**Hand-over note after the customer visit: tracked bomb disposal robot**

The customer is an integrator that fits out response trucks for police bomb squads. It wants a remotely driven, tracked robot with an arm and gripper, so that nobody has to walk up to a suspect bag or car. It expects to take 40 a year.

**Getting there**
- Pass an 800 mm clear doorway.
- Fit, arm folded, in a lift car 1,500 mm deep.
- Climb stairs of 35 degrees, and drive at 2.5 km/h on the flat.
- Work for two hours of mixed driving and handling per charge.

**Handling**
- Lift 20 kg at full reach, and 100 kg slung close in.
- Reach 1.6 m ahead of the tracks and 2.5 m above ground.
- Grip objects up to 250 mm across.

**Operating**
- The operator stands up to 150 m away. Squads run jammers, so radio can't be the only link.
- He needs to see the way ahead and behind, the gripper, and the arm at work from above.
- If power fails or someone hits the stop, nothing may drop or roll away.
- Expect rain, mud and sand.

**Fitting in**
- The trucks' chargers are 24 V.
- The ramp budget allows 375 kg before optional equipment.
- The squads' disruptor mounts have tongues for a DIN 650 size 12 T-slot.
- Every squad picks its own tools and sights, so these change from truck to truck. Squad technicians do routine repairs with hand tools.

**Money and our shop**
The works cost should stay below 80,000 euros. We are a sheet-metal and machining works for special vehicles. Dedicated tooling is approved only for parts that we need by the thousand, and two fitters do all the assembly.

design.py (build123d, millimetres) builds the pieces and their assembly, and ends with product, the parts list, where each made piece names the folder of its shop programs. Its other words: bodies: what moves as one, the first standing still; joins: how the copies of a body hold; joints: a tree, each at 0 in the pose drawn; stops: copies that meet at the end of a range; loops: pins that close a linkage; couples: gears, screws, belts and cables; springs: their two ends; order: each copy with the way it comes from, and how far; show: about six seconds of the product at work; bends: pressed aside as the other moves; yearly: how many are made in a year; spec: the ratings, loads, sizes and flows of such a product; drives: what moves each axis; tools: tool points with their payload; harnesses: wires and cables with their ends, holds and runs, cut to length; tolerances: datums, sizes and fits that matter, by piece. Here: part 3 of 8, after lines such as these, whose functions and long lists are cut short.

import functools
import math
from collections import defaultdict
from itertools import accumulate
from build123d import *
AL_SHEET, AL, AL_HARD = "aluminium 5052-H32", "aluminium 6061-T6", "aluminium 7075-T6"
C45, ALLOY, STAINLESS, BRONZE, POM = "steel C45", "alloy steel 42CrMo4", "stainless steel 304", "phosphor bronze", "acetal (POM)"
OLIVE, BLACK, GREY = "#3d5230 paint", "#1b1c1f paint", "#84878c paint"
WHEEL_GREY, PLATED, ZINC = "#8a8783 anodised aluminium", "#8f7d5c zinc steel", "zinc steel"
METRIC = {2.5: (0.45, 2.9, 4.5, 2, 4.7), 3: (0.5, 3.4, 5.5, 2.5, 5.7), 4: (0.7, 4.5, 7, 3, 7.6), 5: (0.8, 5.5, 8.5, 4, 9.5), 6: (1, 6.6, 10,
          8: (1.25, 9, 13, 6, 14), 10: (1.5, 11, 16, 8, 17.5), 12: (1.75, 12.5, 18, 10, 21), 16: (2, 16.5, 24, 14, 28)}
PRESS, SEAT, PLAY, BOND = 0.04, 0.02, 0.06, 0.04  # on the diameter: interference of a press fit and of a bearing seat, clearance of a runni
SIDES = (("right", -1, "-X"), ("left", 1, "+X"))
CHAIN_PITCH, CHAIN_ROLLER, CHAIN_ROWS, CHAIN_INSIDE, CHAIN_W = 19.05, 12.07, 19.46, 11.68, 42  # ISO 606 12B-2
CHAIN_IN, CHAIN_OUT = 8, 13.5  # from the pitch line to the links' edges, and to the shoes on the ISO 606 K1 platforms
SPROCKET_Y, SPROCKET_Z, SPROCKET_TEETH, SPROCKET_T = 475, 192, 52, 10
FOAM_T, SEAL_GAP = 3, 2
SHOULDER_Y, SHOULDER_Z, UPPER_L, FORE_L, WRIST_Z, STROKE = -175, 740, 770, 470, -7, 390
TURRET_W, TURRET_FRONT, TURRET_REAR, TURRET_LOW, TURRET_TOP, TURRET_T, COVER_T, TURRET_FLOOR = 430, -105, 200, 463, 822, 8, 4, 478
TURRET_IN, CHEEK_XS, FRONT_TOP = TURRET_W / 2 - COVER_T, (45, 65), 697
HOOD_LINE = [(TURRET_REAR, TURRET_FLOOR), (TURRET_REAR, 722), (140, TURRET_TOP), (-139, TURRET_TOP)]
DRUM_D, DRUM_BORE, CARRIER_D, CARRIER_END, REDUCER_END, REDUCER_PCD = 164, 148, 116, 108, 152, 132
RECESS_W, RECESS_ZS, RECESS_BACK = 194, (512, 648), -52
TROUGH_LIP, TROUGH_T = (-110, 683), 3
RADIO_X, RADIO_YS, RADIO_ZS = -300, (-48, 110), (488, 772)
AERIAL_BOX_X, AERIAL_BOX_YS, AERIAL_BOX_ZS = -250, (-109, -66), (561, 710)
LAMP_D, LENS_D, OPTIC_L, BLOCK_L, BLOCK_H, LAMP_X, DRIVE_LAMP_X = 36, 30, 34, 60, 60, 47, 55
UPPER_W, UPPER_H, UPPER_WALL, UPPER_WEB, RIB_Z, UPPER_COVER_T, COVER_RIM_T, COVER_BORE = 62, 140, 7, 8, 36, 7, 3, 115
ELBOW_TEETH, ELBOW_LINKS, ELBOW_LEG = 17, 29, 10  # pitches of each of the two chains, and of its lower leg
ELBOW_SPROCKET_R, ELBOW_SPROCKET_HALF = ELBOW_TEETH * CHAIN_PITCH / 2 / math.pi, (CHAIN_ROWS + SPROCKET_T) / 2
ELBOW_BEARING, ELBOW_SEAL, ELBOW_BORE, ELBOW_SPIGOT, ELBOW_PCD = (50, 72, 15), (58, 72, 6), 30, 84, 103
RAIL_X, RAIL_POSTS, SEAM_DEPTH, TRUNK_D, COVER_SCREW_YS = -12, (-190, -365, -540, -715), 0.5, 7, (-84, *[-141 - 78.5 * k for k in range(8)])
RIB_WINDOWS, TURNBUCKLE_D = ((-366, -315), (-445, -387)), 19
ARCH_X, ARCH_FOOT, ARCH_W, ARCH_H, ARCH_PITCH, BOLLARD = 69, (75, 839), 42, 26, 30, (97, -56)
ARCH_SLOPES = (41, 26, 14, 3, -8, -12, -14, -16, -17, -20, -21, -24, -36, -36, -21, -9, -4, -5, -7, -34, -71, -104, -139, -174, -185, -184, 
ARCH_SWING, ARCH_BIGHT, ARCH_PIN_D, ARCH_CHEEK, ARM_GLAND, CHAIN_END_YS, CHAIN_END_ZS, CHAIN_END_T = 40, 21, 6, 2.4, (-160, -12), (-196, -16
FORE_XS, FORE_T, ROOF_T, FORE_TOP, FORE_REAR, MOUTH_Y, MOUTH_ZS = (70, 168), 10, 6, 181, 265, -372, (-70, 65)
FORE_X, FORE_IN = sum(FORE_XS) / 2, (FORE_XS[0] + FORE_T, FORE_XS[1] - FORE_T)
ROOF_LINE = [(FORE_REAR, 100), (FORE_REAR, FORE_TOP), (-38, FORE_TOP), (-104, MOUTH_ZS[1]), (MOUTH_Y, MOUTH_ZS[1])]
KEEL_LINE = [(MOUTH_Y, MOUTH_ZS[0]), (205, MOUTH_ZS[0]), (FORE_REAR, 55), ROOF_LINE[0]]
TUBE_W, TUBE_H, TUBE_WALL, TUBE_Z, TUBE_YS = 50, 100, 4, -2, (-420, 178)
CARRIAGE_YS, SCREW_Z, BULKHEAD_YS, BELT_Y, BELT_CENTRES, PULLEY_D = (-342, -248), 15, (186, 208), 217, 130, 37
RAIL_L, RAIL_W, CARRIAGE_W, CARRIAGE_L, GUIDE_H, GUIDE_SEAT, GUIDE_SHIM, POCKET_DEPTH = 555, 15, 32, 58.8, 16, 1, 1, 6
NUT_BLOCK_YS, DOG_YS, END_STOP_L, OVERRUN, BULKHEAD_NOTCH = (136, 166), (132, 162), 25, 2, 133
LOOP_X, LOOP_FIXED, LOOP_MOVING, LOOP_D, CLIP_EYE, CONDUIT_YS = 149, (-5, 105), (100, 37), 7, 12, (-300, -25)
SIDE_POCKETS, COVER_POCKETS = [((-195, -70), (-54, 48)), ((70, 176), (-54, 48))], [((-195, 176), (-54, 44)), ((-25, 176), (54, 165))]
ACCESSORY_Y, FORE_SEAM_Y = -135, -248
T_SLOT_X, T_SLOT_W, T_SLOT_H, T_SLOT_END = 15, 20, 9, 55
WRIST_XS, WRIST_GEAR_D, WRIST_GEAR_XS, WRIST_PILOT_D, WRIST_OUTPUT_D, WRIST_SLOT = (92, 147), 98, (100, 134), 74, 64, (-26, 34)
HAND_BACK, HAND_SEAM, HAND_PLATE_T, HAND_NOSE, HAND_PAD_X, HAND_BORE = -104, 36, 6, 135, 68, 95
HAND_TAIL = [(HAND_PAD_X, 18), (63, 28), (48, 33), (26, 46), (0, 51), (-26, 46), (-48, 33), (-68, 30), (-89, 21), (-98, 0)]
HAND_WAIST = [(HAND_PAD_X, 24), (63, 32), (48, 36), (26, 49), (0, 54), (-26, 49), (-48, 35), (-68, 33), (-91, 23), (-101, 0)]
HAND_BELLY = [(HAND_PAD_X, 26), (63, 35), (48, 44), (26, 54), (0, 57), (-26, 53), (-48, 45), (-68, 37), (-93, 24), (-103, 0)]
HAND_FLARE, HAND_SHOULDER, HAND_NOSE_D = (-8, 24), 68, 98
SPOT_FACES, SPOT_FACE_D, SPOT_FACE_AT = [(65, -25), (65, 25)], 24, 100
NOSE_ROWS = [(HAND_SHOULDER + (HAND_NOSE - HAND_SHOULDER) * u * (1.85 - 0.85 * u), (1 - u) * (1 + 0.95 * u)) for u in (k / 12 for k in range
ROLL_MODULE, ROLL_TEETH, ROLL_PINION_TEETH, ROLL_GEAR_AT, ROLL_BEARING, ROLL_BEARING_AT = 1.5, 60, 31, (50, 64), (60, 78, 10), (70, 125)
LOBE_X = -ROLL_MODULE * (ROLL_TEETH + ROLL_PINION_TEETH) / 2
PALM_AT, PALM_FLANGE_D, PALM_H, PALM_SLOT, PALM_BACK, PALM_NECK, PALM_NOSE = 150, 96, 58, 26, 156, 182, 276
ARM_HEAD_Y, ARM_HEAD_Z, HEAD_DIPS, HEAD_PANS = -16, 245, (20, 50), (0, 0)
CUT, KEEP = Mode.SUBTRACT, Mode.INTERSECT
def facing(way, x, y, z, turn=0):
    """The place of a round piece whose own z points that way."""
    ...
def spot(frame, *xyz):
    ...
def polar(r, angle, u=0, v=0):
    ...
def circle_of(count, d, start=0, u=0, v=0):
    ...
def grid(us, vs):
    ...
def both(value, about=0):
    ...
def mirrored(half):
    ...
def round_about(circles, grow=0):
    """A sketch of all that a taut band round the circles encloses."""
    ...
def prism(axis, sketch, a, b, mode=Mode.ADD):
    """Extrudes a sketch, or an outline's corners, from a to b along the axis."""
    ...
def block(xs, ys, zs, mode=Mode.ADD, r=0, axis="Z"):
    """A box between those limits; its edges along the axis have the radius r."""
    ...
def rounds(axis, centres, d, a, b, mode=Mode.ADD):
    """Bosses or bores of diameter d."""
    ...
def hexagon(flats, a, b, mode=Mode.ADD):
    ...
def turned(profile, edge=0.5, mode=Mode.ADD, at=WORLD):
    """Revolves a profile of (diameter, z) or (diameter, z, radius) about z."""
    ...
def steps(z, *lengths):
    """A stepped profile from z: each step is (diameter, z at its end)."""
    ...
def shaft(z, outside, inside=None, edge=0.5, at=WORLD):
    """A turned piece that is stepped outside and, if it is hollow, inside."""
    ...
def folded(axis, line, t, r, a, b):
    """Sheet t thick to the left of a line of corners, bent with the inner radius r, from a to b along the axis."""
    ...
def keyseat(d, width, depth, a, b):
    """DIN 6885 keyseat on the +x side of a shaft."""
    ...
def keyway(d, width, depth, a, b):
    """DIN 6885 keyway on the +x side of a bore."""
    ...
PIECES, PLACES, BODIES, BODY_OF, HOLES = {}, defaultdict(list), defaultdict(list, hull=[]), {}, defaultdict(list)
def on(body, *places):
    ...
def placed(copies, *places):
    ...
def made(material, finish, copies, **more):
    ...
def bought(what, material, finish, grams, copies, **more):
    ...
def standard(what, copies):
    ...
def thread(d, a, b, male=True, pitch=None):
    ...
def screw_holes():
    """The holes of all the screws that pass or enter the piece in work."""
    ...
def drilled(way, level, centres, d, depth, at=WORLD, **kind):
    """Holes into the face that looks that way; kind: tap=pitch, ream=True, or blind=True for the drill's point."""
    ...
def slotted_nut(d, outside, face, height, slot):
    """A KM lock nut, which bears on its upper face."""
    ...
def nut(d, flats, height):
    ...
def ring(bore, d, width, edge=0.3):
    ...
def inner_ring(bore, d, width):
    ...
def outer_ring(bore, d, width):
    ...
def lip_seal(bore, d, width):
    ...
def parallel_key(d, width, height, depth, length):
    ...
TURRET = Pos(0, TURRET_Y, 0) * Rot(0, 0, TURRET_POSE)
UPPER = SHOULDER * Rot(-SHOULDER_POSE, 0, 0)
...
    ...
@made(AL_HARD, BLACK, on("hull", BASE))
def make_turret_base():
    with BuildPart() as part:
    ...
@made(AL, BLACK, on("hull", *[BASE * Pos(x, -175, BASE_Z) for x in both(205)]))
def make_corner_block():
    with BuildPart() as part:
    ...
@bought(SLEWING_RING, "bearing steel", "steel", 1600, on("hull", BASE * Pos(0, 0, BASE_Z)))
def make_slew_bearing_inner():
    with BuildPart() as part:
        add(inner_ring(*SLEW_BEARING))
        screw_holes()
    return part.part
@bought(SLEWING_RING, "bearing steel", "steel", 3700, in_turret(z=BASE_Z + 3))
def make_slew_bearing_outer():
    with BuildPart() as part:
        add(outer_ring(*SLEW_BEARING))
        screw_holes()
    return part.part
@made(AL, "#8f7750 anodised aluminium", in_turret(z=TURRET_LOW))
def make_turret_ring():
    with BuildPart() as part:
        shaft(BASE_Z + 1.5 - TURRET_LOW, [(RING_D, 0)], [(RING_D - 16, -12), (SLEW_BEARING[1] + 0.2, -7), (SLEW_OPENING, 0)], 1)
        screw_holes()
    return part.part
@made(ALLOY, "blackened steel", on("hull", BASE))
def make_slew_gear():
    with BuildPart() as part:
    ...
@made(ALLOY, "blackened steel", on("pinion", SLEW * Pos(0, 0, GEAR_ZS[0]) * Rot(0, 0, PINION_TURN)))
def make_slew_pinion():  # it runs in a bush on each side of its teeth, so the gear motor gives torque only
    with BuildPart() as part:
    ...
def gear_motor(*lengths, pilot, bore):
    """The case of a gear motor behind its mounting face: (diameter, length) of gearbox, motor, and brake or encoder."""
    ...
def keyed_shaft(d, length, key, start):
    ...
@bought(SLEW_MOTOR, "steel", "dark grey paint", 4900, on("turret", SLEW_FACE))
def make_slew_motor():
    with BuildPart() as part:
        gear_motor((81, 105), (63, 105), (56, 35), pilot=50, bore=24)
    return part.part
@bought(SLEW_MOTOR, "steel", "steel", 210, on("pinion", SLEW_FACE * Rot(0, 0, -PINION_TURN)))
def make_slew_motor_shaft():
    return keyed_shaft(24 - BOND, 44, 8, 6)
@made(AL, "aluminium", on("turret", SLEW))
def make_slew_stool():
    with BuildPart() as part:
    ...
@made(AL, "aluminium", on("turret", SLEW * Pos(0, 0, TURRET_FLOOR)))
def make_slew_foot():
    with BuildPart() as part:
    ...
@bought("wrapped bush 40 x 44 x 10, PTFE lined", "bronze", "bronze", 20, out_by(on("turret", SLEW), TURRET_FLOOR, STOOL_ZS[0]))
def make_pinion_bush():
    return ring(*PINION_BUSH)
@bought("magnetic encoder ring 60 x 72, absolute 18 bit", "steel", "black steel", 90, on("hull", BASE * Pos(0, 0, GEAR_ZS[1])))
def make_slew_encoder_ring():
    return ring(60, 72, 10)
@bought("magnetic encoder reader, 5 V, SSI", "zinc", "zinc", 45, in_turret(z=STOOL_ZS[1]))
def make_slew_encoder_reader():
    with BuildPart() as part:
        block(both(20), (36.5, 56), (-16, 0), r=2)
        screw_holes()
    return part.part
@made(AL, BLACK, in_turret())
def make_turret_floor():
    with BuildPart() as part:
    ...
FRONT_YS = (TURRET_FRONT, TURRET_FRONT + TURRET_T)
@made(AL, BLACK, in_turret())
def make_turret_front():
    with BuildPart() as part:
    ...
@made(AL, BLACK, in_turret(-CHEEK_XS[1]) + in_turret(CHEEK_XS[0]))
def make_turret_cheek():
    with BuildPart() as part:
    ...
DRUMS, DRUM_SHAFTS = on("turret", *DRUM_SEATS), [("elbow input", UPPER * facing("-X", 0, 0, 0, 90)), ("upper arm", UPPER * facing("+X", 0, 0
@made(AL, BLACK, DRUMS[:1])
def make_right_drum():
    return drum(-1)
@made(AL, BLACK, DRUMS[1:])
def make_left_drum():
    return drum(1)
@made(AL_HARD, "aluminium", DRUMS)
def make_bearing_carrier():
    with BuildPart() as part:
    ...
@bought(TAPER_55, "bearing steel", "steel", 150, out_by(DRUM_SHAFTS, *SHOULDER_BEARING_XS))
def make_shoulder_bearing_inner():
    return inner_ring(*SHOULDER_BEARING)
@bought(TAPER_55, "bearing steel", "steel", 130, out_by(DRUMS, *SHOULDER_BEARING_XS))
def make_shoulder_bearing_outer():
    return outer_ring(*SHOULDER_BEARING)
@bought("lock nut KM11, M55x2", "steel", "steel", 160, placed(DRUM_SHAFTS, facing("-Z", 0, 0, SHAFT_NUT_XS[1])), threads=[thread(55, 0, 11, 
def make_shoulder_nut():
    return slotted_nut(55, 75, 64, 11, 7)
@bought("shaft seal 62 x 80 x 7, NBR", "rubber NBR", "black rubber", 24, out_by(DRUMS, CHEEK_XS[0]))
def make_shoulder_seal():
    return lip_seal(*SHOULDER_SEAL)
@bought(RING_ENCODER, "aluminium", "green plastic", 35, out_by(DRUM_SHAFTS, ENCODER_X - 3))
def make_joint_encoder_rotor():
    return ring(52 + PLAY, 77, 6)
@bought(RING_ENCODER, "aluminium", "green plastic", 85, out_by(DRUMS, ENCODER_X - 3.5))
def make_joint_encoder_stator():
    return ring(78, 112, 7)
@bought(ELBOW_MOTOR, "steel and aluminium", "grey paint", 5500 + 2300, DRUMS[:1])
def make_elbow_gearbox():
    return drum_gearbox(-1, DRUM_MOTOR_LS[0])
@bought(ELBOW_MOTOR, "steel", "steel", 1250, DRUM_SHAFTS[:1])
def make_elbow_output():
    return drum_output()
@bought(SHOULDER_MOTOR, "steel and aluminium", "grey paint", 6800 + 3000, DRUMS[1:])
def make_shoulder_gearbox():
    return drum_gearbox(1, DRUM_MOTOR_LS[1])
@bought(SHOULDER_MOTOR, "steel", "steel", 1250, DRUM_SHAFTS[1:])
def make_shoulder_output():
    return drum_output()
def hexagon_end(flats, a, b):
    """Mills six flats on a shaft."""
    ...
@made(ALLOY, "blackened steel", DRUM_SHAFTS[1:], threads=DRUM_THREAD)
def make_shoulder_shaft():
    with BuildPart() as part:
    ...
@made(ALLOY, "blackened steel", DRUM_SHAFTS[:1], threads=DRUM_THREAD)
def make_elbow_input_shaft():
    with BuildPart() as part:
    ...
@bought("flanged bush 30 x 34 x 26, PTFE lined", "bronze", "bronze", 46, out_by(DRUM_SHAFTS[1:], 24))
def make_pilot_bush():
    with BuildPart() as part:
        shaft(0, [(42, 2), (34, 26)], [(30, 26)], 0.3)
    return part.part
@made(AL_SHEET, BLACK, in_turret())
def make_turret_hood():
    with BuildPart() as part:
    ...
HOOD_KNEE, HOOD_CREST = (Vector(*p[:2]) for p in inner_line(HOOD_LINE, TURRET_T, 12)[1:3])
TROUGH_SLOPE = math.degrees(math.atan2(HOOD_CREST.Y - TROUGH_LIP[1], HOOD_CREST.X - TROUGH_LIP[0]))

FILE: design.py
@made(AL_SHEET, BLACK, in_turret())
def make_turret_trough():  # closes the slot in which the upper arm is stowed, and sheds its water over the front plate
    with BuildPart() as part:
        folded("X", [*[(p.X, p.Y) for p in (HOOD_CREST + (HOOD_KNEE - HOOD_CREST) * 0.3, HOOD_CREST)], TROUGH_LIP], TROUGH_T, 6, *both(CHEEK_XS[0] - SEAL_GAP))
    return part.part


TROUGH_SEAL_L = 270
TROUGH_MIDDLE = TURRET * Pos(0, *TROUGH_LIP) * Rot(TROUGH_SLOPE, 0, 0) * Pos(0, TROUGH_SEAL_L / 2, -TROUGH_T / 2)


@bought("EPDM edge seal for 3 mm sheet, 270 long", "rubber EPDM", "black rubber", 9, on("turret", *[TROUGH_MIDDLE * Rot(0, 0, turn) * Pos(CHEEK_XS[0] - SEAL_GAP, 0, 0) for turn in (0, 180)]))
def make_trough_seal():
    with BuildPart() as part:
        block((-5, SEAL_GAP + 0.4), both(TROUGH_SEAL_L / 2), both(TROUGH_T / 2 + 1.5))
        block((-5, 0), both(TROUGH_SEAL_L / 2), both(TROUGH_T / 2), CUT)
    return part.part


def turret_side(cable_hole):
    with BuildPart() as part:
        prism("X", [(TURRET_FRONT, TURRET_LOW), (TURRET_REAR, TURRET_LOW), *[(*p, 20) for p in HOOD_LINE[1:3]], (SHOULDER_Y, TURRET_TOP), (SHOULDER_Y - 30, SHOULDER_Z),
                    (SHOULDER_Y - 30, 656, 3), (TURRET_FRONT, 656, 3)], 0, COVER_T)
        rounds("X", [(SHOULDER_Y, SHOULDER_Z)], DRUM_D, 0, COVER_T)
        if cable_hole:
            rounds("X", [(40, 530), (-85, 640), (-25, 640)], 24, 0, COVER_T, CUT)
        screw_holes()
    return part.part


@made(AL_SHEET, BLACK, in_turret(-TURRET_W / 2))
def make_right_turret_side():
    return turret_side(True)


@made(AL_SHEET, BLACK, in_turret(TURRET_IN))
def make_left_turret_side():
    return turret_side(False)


@made(AL, BLACK, in_turret())
def make_camera_recess():
    with BuildPart() as part:
        block(both(RECESS_W / 2 + 10), (FRONT_YS[1], RECESS_BACK + 4), (RECESS_ZS[0] - 4, RECESS_ZS[1] + 4), r=4, axis="Y")
        block(both(RECESS_W / 2), (FRONT_YS[1], RECESS_BACK), RECESS_ZS, CUT, 11, "Y")
        screw_holes()
    return part.part


@made(AL, BLACK, in_turret(z=RADIO_ZS[0]))
def make_radio_floor():
    return radio_end()


@made(AL, BLACK, in_turret(z=RADIO_ZS[1] - 10))
def make_radio_roof():
    return radio_end()


def radio_end():
    with BuildPart() as part:
        prism("Z", [(-TURRET_W / 2, RADIO_YS[0] + 2), (-TURRET_W / 2, RADIO_YS[1] - 2), (RADIO_X + 2, RADIO_YS[1] - 2, 3), (RADIO_X + 2, RADIO_YS[0] + 2, 3)], 0, 10)
        screw_holes()
    return part.part


RADIO_POST_YS = (RADIO_YS[0] + 12, RADIO_YS[1] - 9)


@made(AL, BLACK, [copy for y in RADIO_POST_YS for copy in in_turret(RADIO_X + 2, y)])
def make_radio_post():
    with BuildPart() as part:
        block((0, 10), both(5), (RADIO_ZS[0] + 10, RADIO_ZS[1] - 10))
        screw_holes()
    return part.part


SPEAKER = TURRET * facing("-X", RADIO_X, 62, 728)


@made(AL_SHEET, BLACK, in_turret())
def make_radio_cover():
    with BuildPart() as part:
        folded("Z", [(-TURRET_W / 2, RADIO_YS[1]), (RADIO_X, RADIO_YS[1]), (RADIO_X, RADIO_YS[0]), (-TURRET_W / 2, RADIO_YS[0])], 2, 2, *RADIO_ZS)
        rounds("X", [(62, 728)], 30, RADIO_X, RADIO_X + 2, CUT)
        screw_holes()
    return part.part


@bought("weatherproof loudspeaker 72 x 72, 8 ohm 5 W", "ABS", "black plastic", 95, on("turret", SPEAKER))
def make_loudspeaker():
    with BuildPart() as part:
        block(both(36), both(36), (0, 14), r=9)
        block(both(30), both(30), (6, 14), CUT, 6)
        turned([(0, 6), (44, 6), (36, 11), (16, 13), (0, 13)], 0)
        screw_holes()
    return part.part


@bought("data and video radio, 24 V 15 W, CAN, two balanced 100 ohm video inputs, picture in picture with line output, two aerial ports, audio", "aluminium", "aluminium", 750, in_turret(-TURRET_W / 2, 45, 645))
def make_radio():
    with BuildPart() as part:
        block((-40, 0), both(45), both(60), r=4, axis="X")
        screw_holes()
    return part.part


@made(AL, BLACK, in_turret())
def make_aerial_box():
    with BuildPart() as part:
        block((AERIAL_BOX_X, -TURRET_W / 2), AERIAL_BOX_YS, AERIAL_BOX_ZS)
        block((-TURRET_W / 2, -138), (AERIAL_BOX_YS[0], TURRET_FRONT), (AERIAL_BOX_ZS[0], 652))
        block((AERIAL_BOX_X + 4, -TURRET_W / 2), (-100, -70), (AERIAL_BOX_ZS[0] + 5, AERIAL_BOX_ZS[1] - 8), CUT, 10.5, "X")
        screw_holes()
    return part.part


AERIALS = (TURRET * Pos(-263, -22, RADIO_ZS[1]), TURRET * Pos(-233, -85, AERIAL_BOX_ZS[1]))


@bought("rod aerial 2.4 GHz on a TNC base", "TPE", "black rubber", 45, on("turret", AERIALS[0]), threads=[thread(12, -10, 0, pitch=1)])
def make_rod_aerial():
    with BuildPart() as part:
        turned([(0, -10), *steps(-10, (12, 0), (18, 6), (14, 22), (10, 34), (13, 75)), (8, 172), (10, 176), (10, 184, 3), (0, 184)], 0)
    return part.part


@bought("whip aerial 430 MHz on a TNC base", "stainless steel", "black paint", 25, on("turret", AERIALS[1]), threads=[thread(12, -8, 0, pitch=1)])
def make_whip_aerial():
    with BuildPart() as part:
        turned([(0, -8), *steps(-8, (12, 0), (16, 4), (9, 18)), (3, 30), (3, 135), (5, 137), (5, 142), (0, 142)], 0)
    return part.part


# --- Camera blocks: front, rear and gripper. Each looks along its own -y

FRONT_CAMERA, REAR_STAND = TURRET * Pos(0, RECESS_BACK, 587), TURRET * Pos(-133, 85, TURRET_TOP) * Rot(0, 0, 180)
REAR_DIP = 20
REAR_CAMERA = REAR_STAND * Pos(0, 0, 15.5) * Rot(REAR_DIP, 0, 0) * Pos(0, 18, BLOCK_H / 2)
GRIP_CAMERA = HAND * Pos(0, -196, PALM_H / 2 + BLOCK_H / 2)
BLOCKS = [("turret", FRONT_CAMERA, DRIVE_LAMP_X), ("turret", REAR_CAMERA, LAMP_X), ("gripper", GRIP_CAMERA, LAMP_X)]
BEZEL_SCREWS = [*[at for x in both(DRIVE_LAMP_X) for at in circle_of(4, LAMP_D + 7, 0, x)], *grid(both(9), [-21])]


def optic_seats(lamp_x):
    rounds("Y", grid(both(lamp_x), [0]), LAMP_D + 0.1, -BLOCK_L, OPTIC_L - BLOCK_L + 2, CUT)
    rounds("Y", [(0, 0)], LENS_D + 0.1, -BLOCK_L, OPTIC_L - BLOCK_L + 2, CUT)
    block(both(lamp_x + 12), (OPTIC_L - BLOCK_L + 2, 0), both(12), CUT, 7, "Y")
    screw_holes()


def block_face():
    top = mirrored([(LAMP_X + 23, 23, 21), (25, 21, 6.5), (15, BLOCK_H / 2, 2)])
    return [*top, *[(-u, -v, r) for u, v, r in top]]


@made(AL, BLACK, on("turret", FRONT_CAMERA))
def make_drive_camera_block():
    with BuildPart() as part:
        prism("Y", mirrored([(78, -26, 8), (94, 20, 4), (94, 56, 10)]), -BLOCK_L, 0)
        block(both(80), (-BLOCK_L + 4, 0), (28, 50), CUT, 9, "Y")
        optic_seats(DRIVE_LAMP_X)
    return part.part


@made(AL, "#2c2f35 paint", [block_[:2] for block_ in BLOCKS[1:]])
def make_camera_block():
    with BuildPart() as part:
        prism("Y", block_face(), -BLOCK_L, 0)
        optic_seats(LAMP_X)
    return part.part


@made(AL_SHEET, "#2c2f35 paint", [block_[:2] for block_ in BLOCKS[1:]])
def make_camera_back():
    with BuildPart() as part:
        prism("Y", block_face(), 0, 4)
        screw_holes()
    return part.part


BOWS = [("turret", REAR_CAMERA * facing("+Y", 0, 4, -19)), ("gripper", GRIP_CAMERA * facing("-Y", 0, -BLOCK_L, -19))]


@bought("wire bow 3 x 36, plain ends", STAINLESS, "stainless steel", 3, BOWS)
def make_camera_bow():
    with BuildPart() as part:
        with BuildLine(Plane.XZ) as wire:
            FilletPolyline((-18, -4), (-18, 10), (18, 10), (18, -4), radius=4)
        with BuildSketch(Plane((-18, 0, -4))):
            Circle(1.5)
        sweep(path=wire.line)
    return part.part


@made(AL, BLACK, on("turret", REAR_STAND))
def make_rear_camera_stand():
    with BuildPart() as part:
        rise = 16 * math.tan(math.radians(REAR_DIP))
        prism("X", [(-16, 0), (16, 0), (16, 15.5 + rise), (-16, 15.5 - rise)], *both(36))
        screw_holes()
    return part.part


# --- Upper arm

UPPER_ARM, FOREARM, TELESCOPE = on("upper arm", UPPER), on("forearm", FORE), on("telescope", FORE)


def arm_outline(height):
    return round_about([(0, 0, height / 2), (-UPPER_L, 0, height / 2)])


WEB_XS, COVER_XS = (UPPER_W / 2 - UPPER_WEB, UPPER_W / 2), (-UPPER_W / 2 - COVER_RIM_T, -UPPER_W / 2)
COVER_POCKET = COVER_XS[1] - UPPER_COVER_T + 2.5


@made(AL, BLACK, UPPER_ARM)
def make_upper_arm():
    with BuildPart() as part:
        prism("X", arm_outline(UPPER_H), *both(UPPER_W / 2))
        prism("X", arm_outline(UPPER_H - 2 * UPPER_WALL), -UPPER_W / 2, WEB_XS[0], CUT)
        for z in both(RIB_Z):  # the ribs carry the cover and keep the cables from the chain
            block((-UPPER_W / 2, WEB_XS[0]), (72 - UPPER_L, -72), both(4.5, z), r=4.5, axis="X")
            for ys in RIB_WINDOWS:  # a tommy bar swings through here to set the turnbuckles
                block((-UPPER_W / 2, 5), ys, both(4.5, z), CUT)
        rounds("X", [(0, 0)], 50, *WEB_XS, CUT)
        rounds("X", [(-UPPER_L, 0)], ELBOW_SPIGOT, *WEB_XS, CUT)
        for y in RAIL_POSTS:
            block(both(UPPER_W), both(2, y - 9), (UPPER_H / 2 - SEAM_DEPTH, UPPER_H), CUT)
        screw_holes()
    return part.part


@made(AL, BLACK, UPPER_ARM)
def make_upper_arm_cover():  # it ends at the shoulder's axis, and comes off forward with the shafts in place
    with BuildPart() as part:
        prism("X", arm_outline(UPPER_H), *COVER_XS)
        panel = [(-60, 52, 3), (-UPPER_L - 22, 52, 3), (-UPPER_L - 56, 20, 3)]
        prism("X", [*panel, *[(y, -z, r) for y, z, r in reversed(panel)]], COVER_XS[1] - UPPER_COVER_T, COVER_XS[1])
        rounds("X", [(0, 0)], COVER_BORE, -UPPER_W, 0, CUT)
        block(COVER_XS, (-0.2, UPPER_H), both(UPPER_H), CUT)
        block((COVER_POCKET, 0), (-UPPER_L - 30, -75), both(RIB_Z - 7), CUT, 12, "X")  # room for the cables to pass the elbow's nut
        screw_holes()
    return part.part


@made(AL_SHEET, BLACK, UPPER_ARM)
def make_upper_arm_end_cover():  # between the turret's cheeks
    with BuildPart() as part:
        rounds("X", [(0, 0)], UPPER_H, *COVER_XS)
        rounds("X", [(0, 0)], COVER_BORE, *COVER_XS, CUT)
        block(COVER_XS, (-UPPER_H, 0), both(UPPER_H), CUT)
        screw_holes()
    return part.part


@made(AL_SHEET, "#1b1c1f anodised aluminium", out_by(DRUM_SHAFTS[:1], -COVER_XS[1]))
def make_dust_disc():  # closes the hole through which the sprocket goes in
    return ring(62.3, COVER_BORE - 1, COVER_RIM_T, 0)


@made(AL, BLACK, on("upper arm", *[UPPER * Pos(RAIL_X, y, UPPER_H / 2) for y in RAIL_POSTS]))
def make_rail_post():
    with BuildPart() as part:
        prism("Y", [(-6, 0), (17, 0), (17, 4), (6, 4, 2.2), (6, 13, 5), (-6, 13, 5)], *both(6))
        drilled("+Y", 6, [(0, 7)], 6, 12, ream=True)
        screw_holes()
    return part.part


@made(STAINLESS, "stainless steel", on("upper arm", UPPER * facing("-Y", RAIL_X, -110, UPPER_H / 2 + 7)))
def make_guard_rail():
    with BuildPart() as part:
        shaft(0, [(6, 650)], edge=0)
    return part.part


@made(AL, BLACK, on("upper arm", UPPER * Pos(0, -28, UPPER_H / 2)))
def make_shoulder_pad():
    with BuildPart() as part:
        block(both(28), both(28), (0, 8), r=3)
        screw_holes()
    return part.part


ELBOW_SEAT, ELBOW_AXIS = on("upper arm", UPPER * facing("+X", 0, -UPPER_L, 0)), on("forearm", UPPER * facing("+X", 0, -UPPER_L, 0, -90))


@made(AL_HARD, BLACK, ELBOW_SEAT)
def make_elbow_hub():
    with BuildPart() as part:
        shaft(20, [(ELBOW_SPIGOT - PLAY, UPPER_W / 2), (130, FORE_XS[0] - 1)], [(72 - SEAT, 35), (66, 38), (72 - SEAT, 59), (114, FORE_XS[0] - 1)])
        screw_holes()
    return part.part


@made(ALLOY, "blackened steel", ELBOW_AXIS, threads=[thread(40, -24, -16, pitch=1.5)])
def make_elbow_shaft():
    with BuildPart() as part:
        shaft(-24, [(40, -16), (37.6, -13), (47.5, 21.5), (50 + SEAT, 53), (58, 60), (112, FORE_XS[0]), (46, FORE_XS[0] + 5)], [(ELBOW_BORE, 62), (40, FORE_XS[0] + 5)], 1)
        hexagon_end(42, -13, ELBOW_SPROCKET_HALF + 1)
        screw_holes()
    return part.part


def cable_bush(bore, d, lip=1.5):
    """A bush with a rounded lip, for the mouth of a hollow shaft."""
    with BuildPart() as part:
        turned([(bore, -8), (d - 0.1, -8), (d - 0.1, 0), (d + 3, 0), (d + 3, lip), (bore, lip, 2)], 0)
    return part.part


@bought("flanged cable bush 26 x 30 x 8", "PA6", "black plastic", 2, placed(ELBOW_AXIS, facing("-Z", 0, 0, -24)))
def make_elbow_bush():
    return cable_bush(26, ELBOW_BORE)


@bought("flanged cable bush 36 x 40 x 8, collar 6 high", "PA6", "black plastic", 5, out_by(ELBOW_AXIS, FORE_XS[0] + 5))
def make_forearm_bush():
    return cable_bush(36, 40, 6)


@made(C45, "blackened steel", out_by(ELBOW_AXIS, ELBOW_SPROCKET_HALF) + out_by(DRUM_SHAFTS[:1], -20))
def make_sprocket_spacer():
    return ring(47.6, 58, 20 - ELBOW_SPROCKET_HALF)


@bought("lock nut KM8, M40x1.5", "steel", "steel", 85, out_by(ELBOW_AXIS, -9 - ELBOW_SPROCKET_HALF), threads=[thread(40, 0, 9, False, 1.5)])
def make_elbow_nut():
    return slotted_nut(40, 58, 52, 9, 6)


TAPER_50 = "taper roller bearing 32910, 50 x 72 x 15"


@bought(TAPER_50, "bearing steel", "steel", 100, out_by(ELBOW_AXIS, 20, 38))
def make_elbow_bearing_inner():
    return inner_ring(*ELBOW_BEARING)


@bought(TAPER_50, "bearing steel", "steel", 90, out_by(ELBOW_SEAT, 20, 38))
def make_elbow_bearing_outer():
    return outer_ring(*ELBOW_BEARING)


@bought("shaft seal 58 x 72 x 6, NBR", "rubber NBR", "black rubber", 14, out_by(ELBOW_SEAT, 53))
def make_elbow_seal():
    return lip_seal(*ELBOW_SEAL)


@made(C45, "blackened steel", DRUM_SHAFTS[:1] + ELBOW_AXIS)
def make_elbow_sprocket():
    with BuildPart() as part:
        duplex_sprocket(ELBOW_TEETH, ELBOW_SPROCKET_R, CHAIN_ROLLER, CHAIN_ROWS, SPROCKET_T, CHAIN_IN, 41, 1)
        hexagon(42.1, *both(ELBOW_SPROCKET_HALF), CUT)
    return part.part


# The elbow's range moves the strands by 138 at most, so their middles never reach a sprocket. It pulls 7.9 kN with the payload at full reach, 10.7 kN at rated torque
@bought("roller chain 12B-2, duplex, 57.8 kN: two lengths of 29 pitches, closed by two capstan turnbuckles M10 with capstan lock nuts and 30 of take-up each", "steel", "grey steel", 3600, UPPER_ARM)
def make_elbow_chain():
    with BuildPart() as part:
        r, middle, wrap = ELBOW_SPROCKET_R, -UPPER_L / 2, ELBOW_TEETH / 2
        pins = [(k * CHAIN_PITCH, -r) if k < 0 else polar(r, 180 * k / wrap - 90) if k < wrap else ((wrap - k) * CHAIN_PITCH, r) for k in range(-ELBOW_LEG, ELBOW_LINKS - ELBOW_LEG + 1)]
        chain([(0, 0, r), (-UPPER_L, 0, r)], pins + [(-UPPER_L - y, z) for y, z in pins])
        for y, z in (pins[0], pins[-1]):
            reach = y - CHAIN_IN - middle
            block(both(CHAIN_W / 2), both(reach, middle), both(CHAIN_IN, z))
            block(both(CHAIN_W), both(reach - 18, middle), both(CHAIN_OUT, z), CUT)
            rounds("Y", [(0, z)], 10, *both(reach - 18, middle))
            for ys in (both(40, middle), both(4.5, middle - 45), both(4.5, middle + 45)):
                rounds("Y", [(0, z)], TURNBUCKLE_D, *ys)
            for angle in range(0, 360, 60):
                drilled("+X", TURNBUCKLE_D / 2, grid((*both(30), *both(45)), [0]), 5, 4, Pos(0, middle, z) * Rot(0, angle, 0))
    return part.part


CHAIN_END_XS = (ARCH_X - ARCH_W / 2 - CHAIN_END_T, ARCH_X - ARCH_W / 2 - 0.3)


@made(POM, "black plastic", UPPER_ARM)
def make_arm_cable_anchor():  # sets the cable chain off the arm, over the cheek and hood on which it glides; stowed, it stands 20 above them
    with BuildPart() as part:
        block((UPPER_W / 2, CHAIN_END_XS[0]), CHAIN_END_YS, CHAIN_END_ZS, r=3, axis="X")
        screw_holes()
    return part.part


ARCH_PINS = list(accumulate(ARCH_SLOPES, lambda pin, slope: polar(ARCH_PITCH, 180 - slope, *pin), initial=ARCH_FOOT))
ARCH_LINKS = [(f"chain link {k}", TURRET * Pos(ARCH_X, *pin) * Rot(180 - slope, 0, 0)) for k, (pin, slope) in enumerate(zip(ARCH_PINS, ARCH_SLOPES), 1)]
ARCH_END, TRUNK_FOOT = spot(UPPER.inverse() * TURRET, 0, *ARCH_PINS[-1])[1:], (ARCH_X + 4, ARCH_FOOT[0] + 3)
ARCH_CHAIN = "closed energy chain 22 x 32, pitch 30, R44 both ways, with separators, foot plate and swivelling end bracket"
ARCH_INSIDE = ARCH_W / 2 - 2 * ARCH_CHEEK - 0.2


def chain_cheeks(sketch, x, pin, inner):
    """A pair of side plates: the inner ones carry the pins, which snap into the outer ones of the next link."""
    for s in (-1, 1):
        start = ARCH_INSIDE if inner else ARCH_W / 2 - ARCH_CHEEK
        prism("X", sketch, x + s * start, x + s * (start + ARCH_CHEEK))
        rounds("X", [pin], ARCH_PIN_D + (0 if inner else 0.2), x + s * start, x + s * ARCH_W / 2, Mode.ADD if inner else CUT)


# The chain lies on the drum and draws its loop in as the arm sinks, and rolls out over the hood as the arm is stowed
@bought(ARCH_CHAIN, "PA6", "black plastic", 9, ARCH_LINKS)
def make_shoulder_cable_chain():
    with BuildPart() as part:
        r, lid = ARCH_H / 2, ARCH_H / 2 * math.tan(math.radians(ARCH_SWING / 2))
        waist = (r + 0.5, ARCH_PITCH - r - 0.5)
        chain_cheeks([(-r, -r, r), (waist[1], -r), (waist[1], r), (-r, r, r)], 0, (0, 0), False)
        chain_cheeks([(waist[0], -r), (ARCH_PITCH + r, -r, r), (ARCH_PITCH + r, r, r), (waist[0], r)], 0, (ARCH_PITCH, 0), True)
        for s in (-1, 1):
            block((s * ARCH_INSIDE, s * ARCH_W / 2), waist, both(r))
            block(both(ARCH_INSIDE - 0.2), (lid, ARCH_PITCH - lid), (s * (r - 2), s * r))  # the lids meet at the full bend
            block(both(ARCH_INSIDE), (waist[0], ARCH_PITCH - lid), (s * (r - 2), s * r))
            tongue = [(-7, r - 2), (-5, r - 2), (-4, r - 3), (0, r - 2.2), (4, r - 3), (4, r - 4.5), (-7, r - 4.5)]
            prism("X", [(ARCH_PITCH + y, s * z) for y, z in tongue], *both(ARCH_INSIDE))
        block(both(ARCH_INSIDE), waist, both(r))  # the separator keeps the trunk on the chain's neutral line
        rounds("Y", [(TRUNK_FOOT[0] - ARCH_X, 0)], TRUNK_D + 0.2, *waist, CUT)
    return part.part


@bought(ARCH_CHAIN, "PA6", "black plastic", 10, in_turret())
def make_shoulder_chain_foot():
    with BuildPart() as part:
        (y, z), r = ARCH_FOOT, ARCH_H / 2
        block((CHAIN_END_XS[1], ARCH_X + ARCH_W / 2 + 14), both(r + 2, y), (TURRET_TOP, TURRET_TOP + 3))
        chain_cheeks([(y - r, TURRET_TOP), (y + r, TURRET_TOP), (y + r, z + r, r), (y - r, z + r, r)], ARCH_X, ARCH_FOOT, True)
        rounds("Z", [TRUNK_FOOT], 16, TURRET_TOP, TURRET_TOP + 1.6, CUT)  # squeezes the grommet by a fifth
        rounds("Z", [TRUNK_FOOT], TRUNK_D + 2, TURRET_TOP, TURRET_TOP + 3, CUT)
        screw_holes()
    return part.part


@bought(ARCH_CHAIN, "PA6", "black plastic", 14, UPPER_ARM)
def make_shoulder_chain_end():  # its bridge clamps the trunk
    with BuildPart() as part:
        (y, z), r = ARCH_END, ARCH_H / 2
        bridge = (y + r + 1, y + r + 7)
        block(CHAIN_END_XS, CHAIN_END_YS, CHAIN_END_ZS, r=3, axis="X")
        block((CHAIN_END_XS[0], ARCH_X + ARCH_W / 2), bridge, both(r, z))
        chain_cheeks([(y - r, z - r, r), (bridge[1], z - r), (bridge[1], z + r), (y - r, z + r, r)], ARCH_X, (y, z), False)
        rounds("Y", [(TRUNK_FOOT[0], z)], TRUNK_D, *bridge, CUT)
        screw_holes()
    return part.part


@bought("sealing grommet for cable 7, hole 12, IP67", "rubber EPDM", "black rubber", 0.8, in_turret(*TRUNK_FOOT, TURRET_TOP))
def make_trunk_grommet():
    with BuildPart() as part:
        shaft(-7, [(12, 0), (15, 2)], [(TRUNK_D, 2)], 0)
    return part.part


@bought("nylon spacer 4.2 x 12 x 12", "PA6", "black plastic", 1.3, in_turret(*BOLLARD, TURRET_TOP))
def make_chain_bollard():  # guides the cable chain's outer side
    return ring(4.2, 12, 12)


@made(AL, BLACK, in_turret(0, 123, TURRET_TOP))
def make_hood_bar():
    with BuildPart() as part:
        prism("Y", [(0, 0), (62, 0), (58, 10, 2), (12, 10, 2)], *both(5))
        screw_holes()
    return part.part


# --- Forearm and telescope


def forearm_plate(cover):
    """A side of the forearm. The shoulders of a milled seat take the carriages' load; pockets lighten it."""
    with BuildPart() as part:
        inside = lambda depth: (0, depth) if cover else (FORE_T - depth, FORE_T)
        prism("X", [KEEL_LINE[0], *[(*p, 6) for p in KEEL_LINE[1:-1] + ROOF_LINE[1:-1]], ROOF_LINE[-1]], 0, FORE_T)
        block(inside(GUIDE_SEAT + GUIDE_SHIM * cover), (MOUTH_Y - 20, CARRIAGE_YS[1] + CARRIAGE_L / 2 + 11), both(CARRIAGE_W / 2 + 0.1, TUBE_Z), CUT, 10.5, "X")
        for ys, zs in COVER_POCKETS if cover else SIDE_POCKETS:
            block(inside(POCKET_DEPTH), ys, zs, CUT, 12, "X")
        block(both(1, FORE_T * cover), both(2.5, FORE_SEAM_Y), both(FORE_TOP), CUT)
        if not cover:
            rounds("X", [(0, 0)], 46.3, 0, FORE_T, CUT)
        screw_holes()
    return part.part


@made(AL, BLACK, on("forearm", FORE * Pos(FORE_XS[0], 0, 0)))
def make_forearm_side():
    return forearm_plate(cover=False)


@made(AL, BLACK, on("forearm", FORE * Pos(FORE_IN[1], 0, 0)))
def make_forearm_cover():
    return forearm_plate(cover=True)


@made(AL_SHEET, BLACK, FOREARM)
def make_forearm_roof():
    with BuildPart() as part:
        folded("X", ROOF_LINE, ROOF_T, 9, *FORE_IN)
        drilled("+Z", FORE_TOP, [(FORE_X, ARM_HEAD_Y + 4)], 20, ROOF_T)
        screw_holes()
    return part.part


@made(AL_SHEET, BLACK, FOREARM)
def make_forearm_keel():
    with BuildPart() as part:
        folded("X", KEEL_LINE, ROOF_T, 9, *FORE_IN)
        screw_holes()
    return part.part


TUBE_XS, TUBE_ZS = both(TUBE_W / 2, FORE_X), both(TUBE_H / 2, TUBE_Z)
PLUG_XS, PLUG_ZS = both(TUBE_W / 2 - TUBE_WALL - 0.15, FORE_X), both(TUBE_H / 2 - TUBE_WALL, TUBE_Z)  # the height is milled to each batch of tube


def mouth_plate(y, t, gap):
    with BuildPart() as part:
        block(FORE_XS, (y - t, y), MOUTH_ZS, r=5, axis="Y")
        block(both(TUBE_W / 2 + gap, FORE_X), (y - t, y), both(TUBE_H / 2 + gap, TUBE_Z), CUT)
        block(both(TUBE_W / 2 + 10 - GUIDE_SEAT + gap, FORE_X), (y - t, y), both(RAIL_W / 2 + gap, TUBE_Z), CUT)
        screw_holes()
    return part.part


@made("felt", "grey felt", FOREARM)
def make_wiper():
    return mouth_plate(MOUTH_Y, 2, -0.2)


@made(AL, "aluminium", FOREARM)
def make_wiper_frame():
    return mouth_plate(MOUTH_Y - 2, 8, 1.5)


@made(AL, "#a5a29c anodised aluminium", TELESCOPE)
def make_inner_tube():
    with BuildPart() as part:
        block(TUBE_XS, TUBE_YS, TUBE_ZS)
        block(both(TUBE_W / 2 - TUBE_WALL, FORE_X), TUBE_YS, PLUG_ZS, CUT)
        for x in TUBE_XS:  # the rails lie in milled grooves
            block(both(GUIDE_SEAT, x), (TUBE_YS[1] - RAIL_L - 7, TUBE_YS[1] + 10), both(RAIL_W / 2 + 0.1, TUBE_Z), CUT, 6.5, "X")
        block((FORE_X, TUBE_XS[1]), (MOUTH_Y + STROKE + OVERRUN, LOOP_MOVING[0] - 12), both(6.5, LOOP_MOVING[1]), CUT, 6.5, "X")  # the cables go in here, behind the wiper at full reach
        screw_holes()
    return part.part


GUIDE = "miniature profile rail 15, 555 long, with two long carriages"
RAIL_SEATS = [FORE * facing(way, x - s * GUIDE_SEAT, 0, TUBE_Z) for (_, s, way), x in zip(SIDES, TUBE_XS)]


@bought(GUIDE, "bearing steel", "steel", 590, on("telescope", *RAIL_SEATS))
def make_guide_rail():
    with BuildPart() as part:
        block((TUBE_YS[1] - RAIL_L, TUBE_YS[1]), both(RAIL_W / 2), (0, 10))
        screw_holes()
    return part.part

@bought(GUIDE, "bearing steel", "steel", 92, on("forearm", *[seat * Pos(y, 0, 0) for seat in RAIL_SEATS for y in CARRIAGE_YS]))
def make_carriage():
    with BuildPart() as part:
        block(both(CARRIAGE_L / 2), both(CARRIAGE_W / 2), (4, GUIDE_H))
        block(both(CARRIAGE_L), both((RAIL_W + PLAY) / 2), (4, 10.03), CUT)
        screw_holes()
    return part.part


CARRIAGE_SCREWS = grid(both(12.5), both(12.5))


@bought("laminated shim 40 x 31 x 1, in leaves of 0.025", STAINLESS, "stainless steel", 9, on("forearm", *[place * Pos(0, 0, GUIDE_H) for place in PLACES["Carriage"][2:]]))
def make_carriage_shim():  # peeled to the welded forearm's width
    with BuildPart() as part:
        block(both(20), both(15.5), (0, GUIDE_SHIM))
        rounds("Z", CARRIAGE_SCREWS, METRIC[3][1], 0, GUIDE_SHIM, CUT)
    return part.part


@made(AL, "aluminium", TELESCOPE)
def make_stop_dog():
    with BuildPart() as part:
        block(both(20, FORE_X), DOG_YS, (TUBE_ZS[0] - 10, TUBE_ZS[0]))
        screw_holes()
    return part.part


@made(AL, BLACK, on("forearm", *[FORE * Pos(FORE_X, y, MOUTH_ZS[0] + ROOF_T) for y in (DOG_YS[1] + OVERRUN, DOG_YS[0] - STROKE - OVERRUN - END_STOP_L)]))
def make_end_stop():  # the dog meets it with the carriages still on their rails and the nut on its screw, and the motor's clutch slips
    with BuildPart() as part:
        block(both(20), (0, END_STOP_L), (0, 10))
    return part.part


SCREW_AXIS, MOTOR_AXIS = FORE * facing("+Y", FORE_X, 0, SCREW_Z), FORE * facing("+Y", FORE_X, 0, SCREW_Z + BELT_CENTRES)


@made(AL, "aluminium", TELESCOPE)
def make_nut_block():
    with BuildPart() as part:
        block(PLUG_XS, NUT_BLOCK_YS, PLUG_ZS, r=2, axis="Y")
        rounds("Y", [(FORE_X, SCREW_Z)], 28.2, *NUT_BLOCK_YS, CUT)
        screw_holes()
    return part.part


BALL_SCREW = "ball screw and nut 16 x 5, thread 475 long, 13.5 kN"


@bought(BALL_SCREW, "bearing steel", "grey steel", 200, on("telescope", SCREW_AXIS * Pos(0, 0, NUT_BLOCK_YS[1])))
def make_ball_nut():
    with BuildPart() as part:
        shaft(-40, [(28, 0), (48, 10)], [(16.1, 10)])
        block(both(20), both(30), (-40, 10), KEEP)
        screw_holes()
    return part.part


@bought(BALL_SCREW, "bearing steel", "bright steel", 720, on("ball screw", SCREW_AXIS), threads=[thread(12, BELT_Y + 5, BELT_Y + 14, pitch=1)])
def make_ball_screw():
    with BuildPart() as part:
        shaft(BULKHEAD_YS[0] - 475, [(16, BULKHEAD_YS[0]), (12, BELT_Y + 14)])
        keyseat(12, 4, 2.5, BELT_Y - 8, BELT_Y + 4)
    return part.part


@bought("parallel key DIN 6885 A 4x4x12", C45, "steel", 1.4, on("ball screw", SCREW_AXIS * Pos(0, 0, BELT_Y - 8)))
def make_pulley_key():
    return parallel_key(12, 4, 4, 2.5, 12)


@standard("ISO4035 M12x1", on("ball screw", SCREW_AXIS * Pos(0, 0, BELT_Y + 7)))
def make_screw_nut():
    return nut(12, 18, 6)


SCREW_BEARING = "double-row angular contact bearing 3201, 12 x 32 x 16"


@bought(SCREW_BEARING, "bearing steel", "steel", 22, on("ball screw", SCREW_AXIS * Pos(0, 0, BULKHEAD_YS[0])))
def make_screw_bearing_inner():
    return inner_ring(12, 32, 16)


@bought(SCREW_BEARING, "bearing steel", "steel", 38, on("forearm", SCREW_AXIS * Pos(0, 0, BULKHEAD_YS[0])))
def make_screw_bearing_outer():
    return outer_ring(12, 32, 16)


@made(STAINLESS, "stainless steel", on("forearm", SCREW_AXIS * Pos(0, 0, BULKHEAD_YS[0])))
def make_bearing_keeper():
    with BuildPart() as part:
        block(both(19), both(30), (-3, 0), r=6)
        rounds("Z", [(0, 0)], 26, -3, 0, CUT)
        screw_holes()
    return part.part


@made(AL, "aluminium", FOREARM)
def make_bulkhead():
    with BuildPart() as part:
        block(FORE_IN, BULKHEAD_YS, (-32, FORE_TOP - ROOF_T - 1))
        for zs in ((27, 115), (-50, -12)):
            block((BULKHEAD_NOTCH, FORE_XS[1] + 10), BULKHEAD_YS, zs, CUT, 6.5, "Y")
        rounds("Y", [(FORE_X, SCREW_Z)], 32, BULKHEAD_YS[0], BULKHEAD_YS[0] + 16, CUT)
        rounds("Y", [(FORE_X, SCREW_Z)], 27, *BULKHEAD_YS, CUT)
        rounds("Y", [(FORE_X, SCREW_Z + BELT_CENTRES)], 53, BULKHEAD_YS[0], BULKHEAD_YS[0] + 12, CUT)
        rounds("Y", [(FORE_X, SCREW_Z + BELT_CENTRES)], 26.1, *BULKHEAD_YS, CUT)
        screw_holes()
    return part.part


REACH_MOTOR = "planetary gear motor 52 mm, 24 V 120 W, 6 A, 6:1, 2 N m, with spring brake, friction slip clutch and absolute encoder on the output"
REACH_FACE = MOTOR_AXIS * Pos(0, 0, BULKHEAD_YS[0] + 12)


@bought(REACH_MOTOR, "steel", "dark grey paint", 1500, on("forearm", REACH_FACE))
def make_telescope_motor():
    with BuildPart() as part:
        gear_motor((52, 35), (50, 80), (46, 28), pilot=26, bore=12)
    return part.part


@bought(REACH_MOTOR, "steel", "steel", 38, on("telescope pulley", REACH_FACE))
def make_telescope_motor_shaft():
    return keyed_shaft(12 - BOND, 26, 4, 10)


@bought("toothed pulley HTD 5M, 24 teeth, 9 wide, bore 12 with keyway", "aluminium", "aluminium", 42, out_by(on("ball screw", SCREW_AXIS) + on("telescope pulley", MOTOR_AXIS), BELT_Y))
def make_pulley():
    with BuildPart() as part:
        shaft(-15, [(19, -7), (42, -5.5), (PULLEY_D, 5.5), (42, 7)], [(12, 7)], 0)
        keyway(12, 4, 1.8, -15, 7)
    return part.part


@bought("toothed belt HTD 380-5M-9", "rubber", "black rubber", 14, on("forearm", SCREW_AXIS * Pos(0, 0, BELT_Y)))
def make_toothed_belt():
    with BuildPart() as part:
        pulleys = [(0, 0, PULLEY_D / 2), (0, -BELT_CENTRES, PULLEY_D / 2)]
        prism("Z", round_about(pulleys, 2), *both(4.5))
        prism("Z", round_about(pulleys), *both(4.5), CUT)
    return part.part


@made(POM, "black plastic", on("forearm", FORE * Pos(0, *LOOP_FIXED) * Pos(0, 0, CLIP_EYE)))
def make_loop_post():
    with BuildPart() as part:
        block((FORE_IN[0], TUBE_XS[1]), both(6), both(9))
        screw_holes()
    return part.part


@bought("rubber-lined P-clip 7 x 12, DIN 3016", "steel", ZINC, 5, on("forearm", FORE * Pos(LOOP_X, *LOOP_FIXED)) + on("telescope", FORE * Pos(LOOP_X, *LOOP_MOVING) * Rot(180, 0, 0)))
def make_loop_clip():
    with BuildPart() as part:
        back = TUBE_XS[1] - LOOP_X
        rounds("Y", [(0, 0)], -2 * back, *both(6))
        block((back, back + 2), both(6), (0, CLIP_EYE + 5))
        rounds("Y", [(0, 0)], LOOP_D, *both(6), CUT)
        screw_holes()
    return part.part


CONDUIT_AXIS = (TUBE_XS[1] - TUBE_WALL - 6, PLUG_ZS[1] - 6)


@bought("PVC square conduit 12 x 12 x 1, 275 long", "PVC", "grey plastic", 17, on("telescope", FORE * Pos(CONDUIT_AXIS[0], 0, CONDUIT_AXIS[1])))
def make_conduit():  # keeps the cables off the ball screw; they are drawn through it on the bench and go into the open tube with it
    with BuildPart() as part:
        block(both(6), CONDUIT_YS, both(6))
        block(both(5), CONDUIT_YS, both(5), CUT)
    return part.part


@bought("split rubber end plug for a 12 x 12 conduit, cable 7", "rubber EPDM", "black rubber", 1,
        on("telescope", *[FORE * facing(way, CONDUIT_AXIS[0], y, CONDUIT_AXIS[1]) for way, y in zip(("-Y", "+Y"), CONDUIT_YS)]))
def make_conduit_plug():
    with BuildPart() as part:
        block(both(5), both(5), (-8, 0))
        block(both(6), both(6), (0, 2))
        rounds("Z", [(0, 0)], LOOP_D, -8, 2, CUT)
    return part.part


@made(AL, BLACK, on("forearm", FORE * Pos(FORE_XS[1], ACCESSORY_Y, MOUTH_ZS[1])))
def make_accessory_rail():  # T-slot DIN 650 size 12
    with BuildPart() as part:
        block((0, 2 * T_SLOT_X), both(75), (-35, 0))
        for width, z in ((12, -35), (T_SLOT_W, -10 - T_SLOT_H)):  # the tongue slides in from the front; the slot's closed end takes the recoil, and the plungers lock it
            block(both(width / 2, T_SLOT_X), (-100, T_SLOT_END + width / 2), (z, -10), CUT, width / 2)
        screw_holes()
    return part.part


@bought("index plunger M10 x 1 with pull knob", "steel and PA6", "black plastic", 22, on("forearm", *[FORE * Pos(FORE_XS[1] + T_SLOT_X, y, MOUTH_ZS[1]) for y in both(48, ACCESSORY_Y)]), threads=[thread(10, -10, 0, pitch=1)])
def make_index_plunger():
    with BuildPart() as part:
        turned([(0, -16), *steps(-16, (5, -10), (10, 0), (15, 17)), (26, 23), (26, 28, 2), (0, 29)], 0)
        hexagon(17, 0, 5)
    return part.part


# --- Wrist

WRIST_SEAT, WRIST_AXIS = WRIST * facing("+X", 0, 0, 0), HAND * facing("+X", 0, 0, 0)
WRIST_BACK = TUBE_YS[0] + FORE_L
WRIST_FACE = [(WRIST_BACK, TUBE_ZS[1] - WRIST_Z), (-52, TUBE_ZS[1] - WRIST_Z, 4), (-52, -52, 14), (WRIST_BACK, -52)]


@made(AL_HARD, "#3a383c paint", on("telescope", WRIST))
def make_wrist_block():
    with BuildPart() as part:
        prism("X", WRIST_FACE, *WRIST_XS)
        block(PLUG_XS, (WRIST_BACK, WRIST_BACK + 36), [z - WRIST_Z for z in PLUG_ZS])
        block((WRIST_GEAR_XS[0], WRIST_XS[1]), (0, WRIST_BACK), WRIST_SLOT, CUT)
        block(WRIST_XS, (WRIST_BACK, WRIST_BACK + 50), WRIST_SLOT, CUT)
        rounds("Y", [(FORE_X + 4, 24)], 18, -52, -51, CUT)
        rounds("X", [(0, 0)], WRIST_GEAR_D + 0.2, WRIST_GEAR_XS[0], WRIST_XS[1], CUT)
        rounds("X", [(0, 0)], WRIST_PILOT_D, *WRIST_XS, CUT)
        screw_holes()
    return part.part


@made(AL, "#3a383c paint", on("telescope", WRIST * Pos(WRIST_XS[1], 0, 0)))
def make_wrist_cover():
    with BuildPart() as part:
        prism("X", WRIST_FACE, 0, 3)
        block((3, 20), (-36, 36), (-40, 14), r=6, axis="X")
        block((0, 17), (-33, 33), (-37, 11), CUT, 7, "X")
        block((-6, 0), (WRIST_BACK - 3, WRIST_BACK - 0.1), (WRIST_SLOT[0] + 0.1, WRIST_SLOT[1] - 0.1))  # this lip shuts the motor's slot against the tube's end
        screw_holes()
    return part.part


WRIST_MOTOR = "right-angle cycloidal gearbox 1200:1, 200 N m at 2.5 rpm, hollow output in a crossed roller bearing for 250 N m of tilt, with DC motor 24 V 120 W, 6 A, friction slip clutch, spring brake, absolute encoder and an 8-way socket on the gearbox"
WRIST_SOCKET = (WRIST_GEAR_XS[1] + 4.5, 0, 40)


@bought(WRIST_MOTOR, "steel", "dark grey paint", 2100, on("telescope", WRIST_SEAT))
def make_wrist_motor():
    with BuildPart() as part:
        shaft(WRIST_XS[0], [(WRIST_PILOT_D - PLAY, WRIST_GEAR_XS[0]), (WRIST_GEAR_D, WRIST_GEAR_XS[1])], [(WRIST_OUTPUT_D + 0.1, WRIST_GEAR_XS[1])])
        block((45, 54), both(16), (WRIST_GEAR_XS[0] + 3, WRIST_GEAR_XS[1] - 1))
        block((-10, 0), both(7.5, WRIST_SOCKET[2]), both(4.5, WRIST_SOCKET[0]))
        shaft(54, [(39, 85), (38, 150), (34, 172)], at=facing("+X", 0, 0, FORE_X))
        screw_holes()
    return part.part


@bought(WRIST_MOTOR, "steel", "steel", 830, on("hand", WRIST_AXIS))
def make_wrist_output():
    with BuildPart() as part:
        shaft(WRIST_XS[0] - 1, [(WRIST_OUTPUT_D, WRIST_GEAR_XS[1] - 1)], [(20, WRIST_GEAR_XS[1] - 1)])
        screw_holes()
    return part.part


@made(BRONZE, "bronze", on("hand", WRIST_AXIS))
def make_wrist_hub():
    with BuildPart() as part:
        shaft(HAND_PAD_X - 5, [(26 - 0.1, HAND_PAD_X), (68, WRIST_XS[0] - 1)], [(20, WRIST_XS[0] - 1)], 1)
        screw_holes()
    return part.part


@bought("flanged cable bush 18 x 20 x 8", "PA6", "black plastic", 0.8, on("hand", WRIST_AXIS * Pos(0, 0, WRIST_GEAR_XS[1] - 1), WRIST_AXIS * facing("-Z", 0, 0, HAND_PAD_X - 5)))
def make_wrist_bush():
    return cable_bush(18, 20)


# --- Hand

IN_HAND, IN_GRIPPER = on("hand", HAND), on("gripper", HAND)
ROLL_AXIS, LOBE_AXIS = HAND * facing("-Y", 0, 0, 0), HAND * facing("-Y", LOBE_X, 0, 0)
GEAR_CASE_AT = HAND_SEAM + HAND_PLATE_T
HAND_CHORDS = [math.dist(a, b) for a, b in zip(HAND_BELLY, HAND_BELLY[1:])]
HAND_STATIONS = [0, *accumulate(chord / sum(HAND_CHORDS) / 2 for chord in HAND_CHORDS + HAND_CHORDS[::-1])]


def blended(first, second, share):
    return [(x + (u - x) * share, z + (w - z) * share) for (x, z), (u, w) in zip(first, second)]


def hand_section(half, at):
    """The hand's outline so far forward: one curve round from edge to edge of the flat pad."""
    points = [Vector(x, -at, z) for x, z in [*half, *[(x, -z) for x, z in half[-2::-1]]]]
    return Wire([Edge.make_spline(points, parameters=HAND_STATIONS), Edge.make_line(points[-1], points[0])])


def hand_slab(half, a, b):
    extrude(Face(hand_section(half, a)), amount=b - a, dir=(0, -1, 0))


def hand_room(a, b):
    rounds("Y", [(0, 0)], HAND_BORE, a, b, CUT)
    rounds("Y", [(LOBE_X, 0)], 54, a, b, CUT)


@made(AL, GREY, IN_HAND)
def make_hand_housing():  # it swells from the tail to the waist, and flares into the gear case
    with BuildPart() as part:
        sections = []
        for at in range(HAND_BACK, HAND_SEAM + 1, 7):
            flare = min(max((at - HAND_FLARE[0]) / (HAND_FLARE[1] - HAND_FLARE[0]), 0), 1)
            lobed = blended(HAND_WAIST, HAND_TAIL, ((HAND_SEAM - at) / (HAND_SEAM - HAND_BACK)) ** 3)
            sections.append(hand_section(blended(lobed, HAND_BELLY, math.sin(flare * math.pi / 2) ** 2), at))
        add(Solid.make_loft(sections))
        hand_room(-HAND_SEAM, -HAND_BACK)
        block((0, 55), (-HAND_SEAM, -HAND_BACK), both(29), CUT, 10.5, "Y")
        rounds("X", [(0, 0)], 26, 0, HAND_PAD_X, CUT)
        screw_holes()
    return part.part


@made(AL_SHEET, GREY, IN_HAND)
def make_hand_lid():
    with BuildPart() as part:
        hand_slab(HAND_TAIL, HAND_BACK - 5, HAND_BACK)
        screw_holes()
    return part.part


@made(AL, GREY, IN_HAND)
def make_motor_plate():
    with BuildPart() as part:
        hand_slab(HAND_BELLY, HAND_SEAM, GEAR_CASE_AT)
        rounds("Y", [(0, 0)], 63, -GEAR_CASE_AT, -HAND_SEAM, CUT)
        drilled("+Y", -HAND_SEAM, [(LOBE_X, 0)], 26, HAND_PLATE_T, ream=True)
        screw_holes()
    return part.part


@made(AL, GREY, IN_HAND)
def make_gear_case():  # its shoulders round off into the palm's neck
    with BuildPart() as part:
        nose = [polar(HAND_NOSE_D / 2, 8 + 344 * station) for station in HAND_STATIONS[:len(HAND_BELLY)]]
        hand_slab(HAND_BELLY, GEAR_CASE_AT, NOSE_ROWS[0][0])
        add(Solid.make_loft([hand_section(blended(nose, HAND_BELLY, share), at) for at, share in NOSE_ROWS]))
        hand_room(-ROLL_GEAR_AT[1] - 3, -GEAR_CASE_AT)
        rounds("Y", [(0, 0)], ROLL_BEARING[1] - SEAT, -HAND_NOSE, -ROLL_BEARING_AT[1], CUT)
        rounds("Y", [(0, 0)], ROLL_BEARING[1] - SEAT, -ROLL_BEARING_AT[0] - ROLL_BEARING[2], 0, CUT)
        rounds("Y", [(0, 0)], 73, -HAND_NOSE, 0, CUT)
        rounds("Y", SPOT_FACES, SPOT_FACE_D, -HAND_NOSE, -SPOT_FACE_AT, CUT)  # the counterbores start on these
        screw_holes()
    return part.part


THIN_BEARING = "sealed thin section bearing 60 x 78 x 10, radial, 11.4 kN"


@bought(THIN_BEARING, "bearing steel", "steel", 50, out_by(on("gripper", ROLL_AXIS), *ROLL_BEARING_AT))
def make_roll_bearing_inner():
    return inner_ring(*ROLL_BEARING)


@bought(THIN_BEARING, "bearing steel", "steel", 60, out_by(on("hand", ROLL_AXIS), *ROLL_BEARING_AT))
def make_roll_bearing_outer():
    return outer_ring(*ROLL_BEARING)
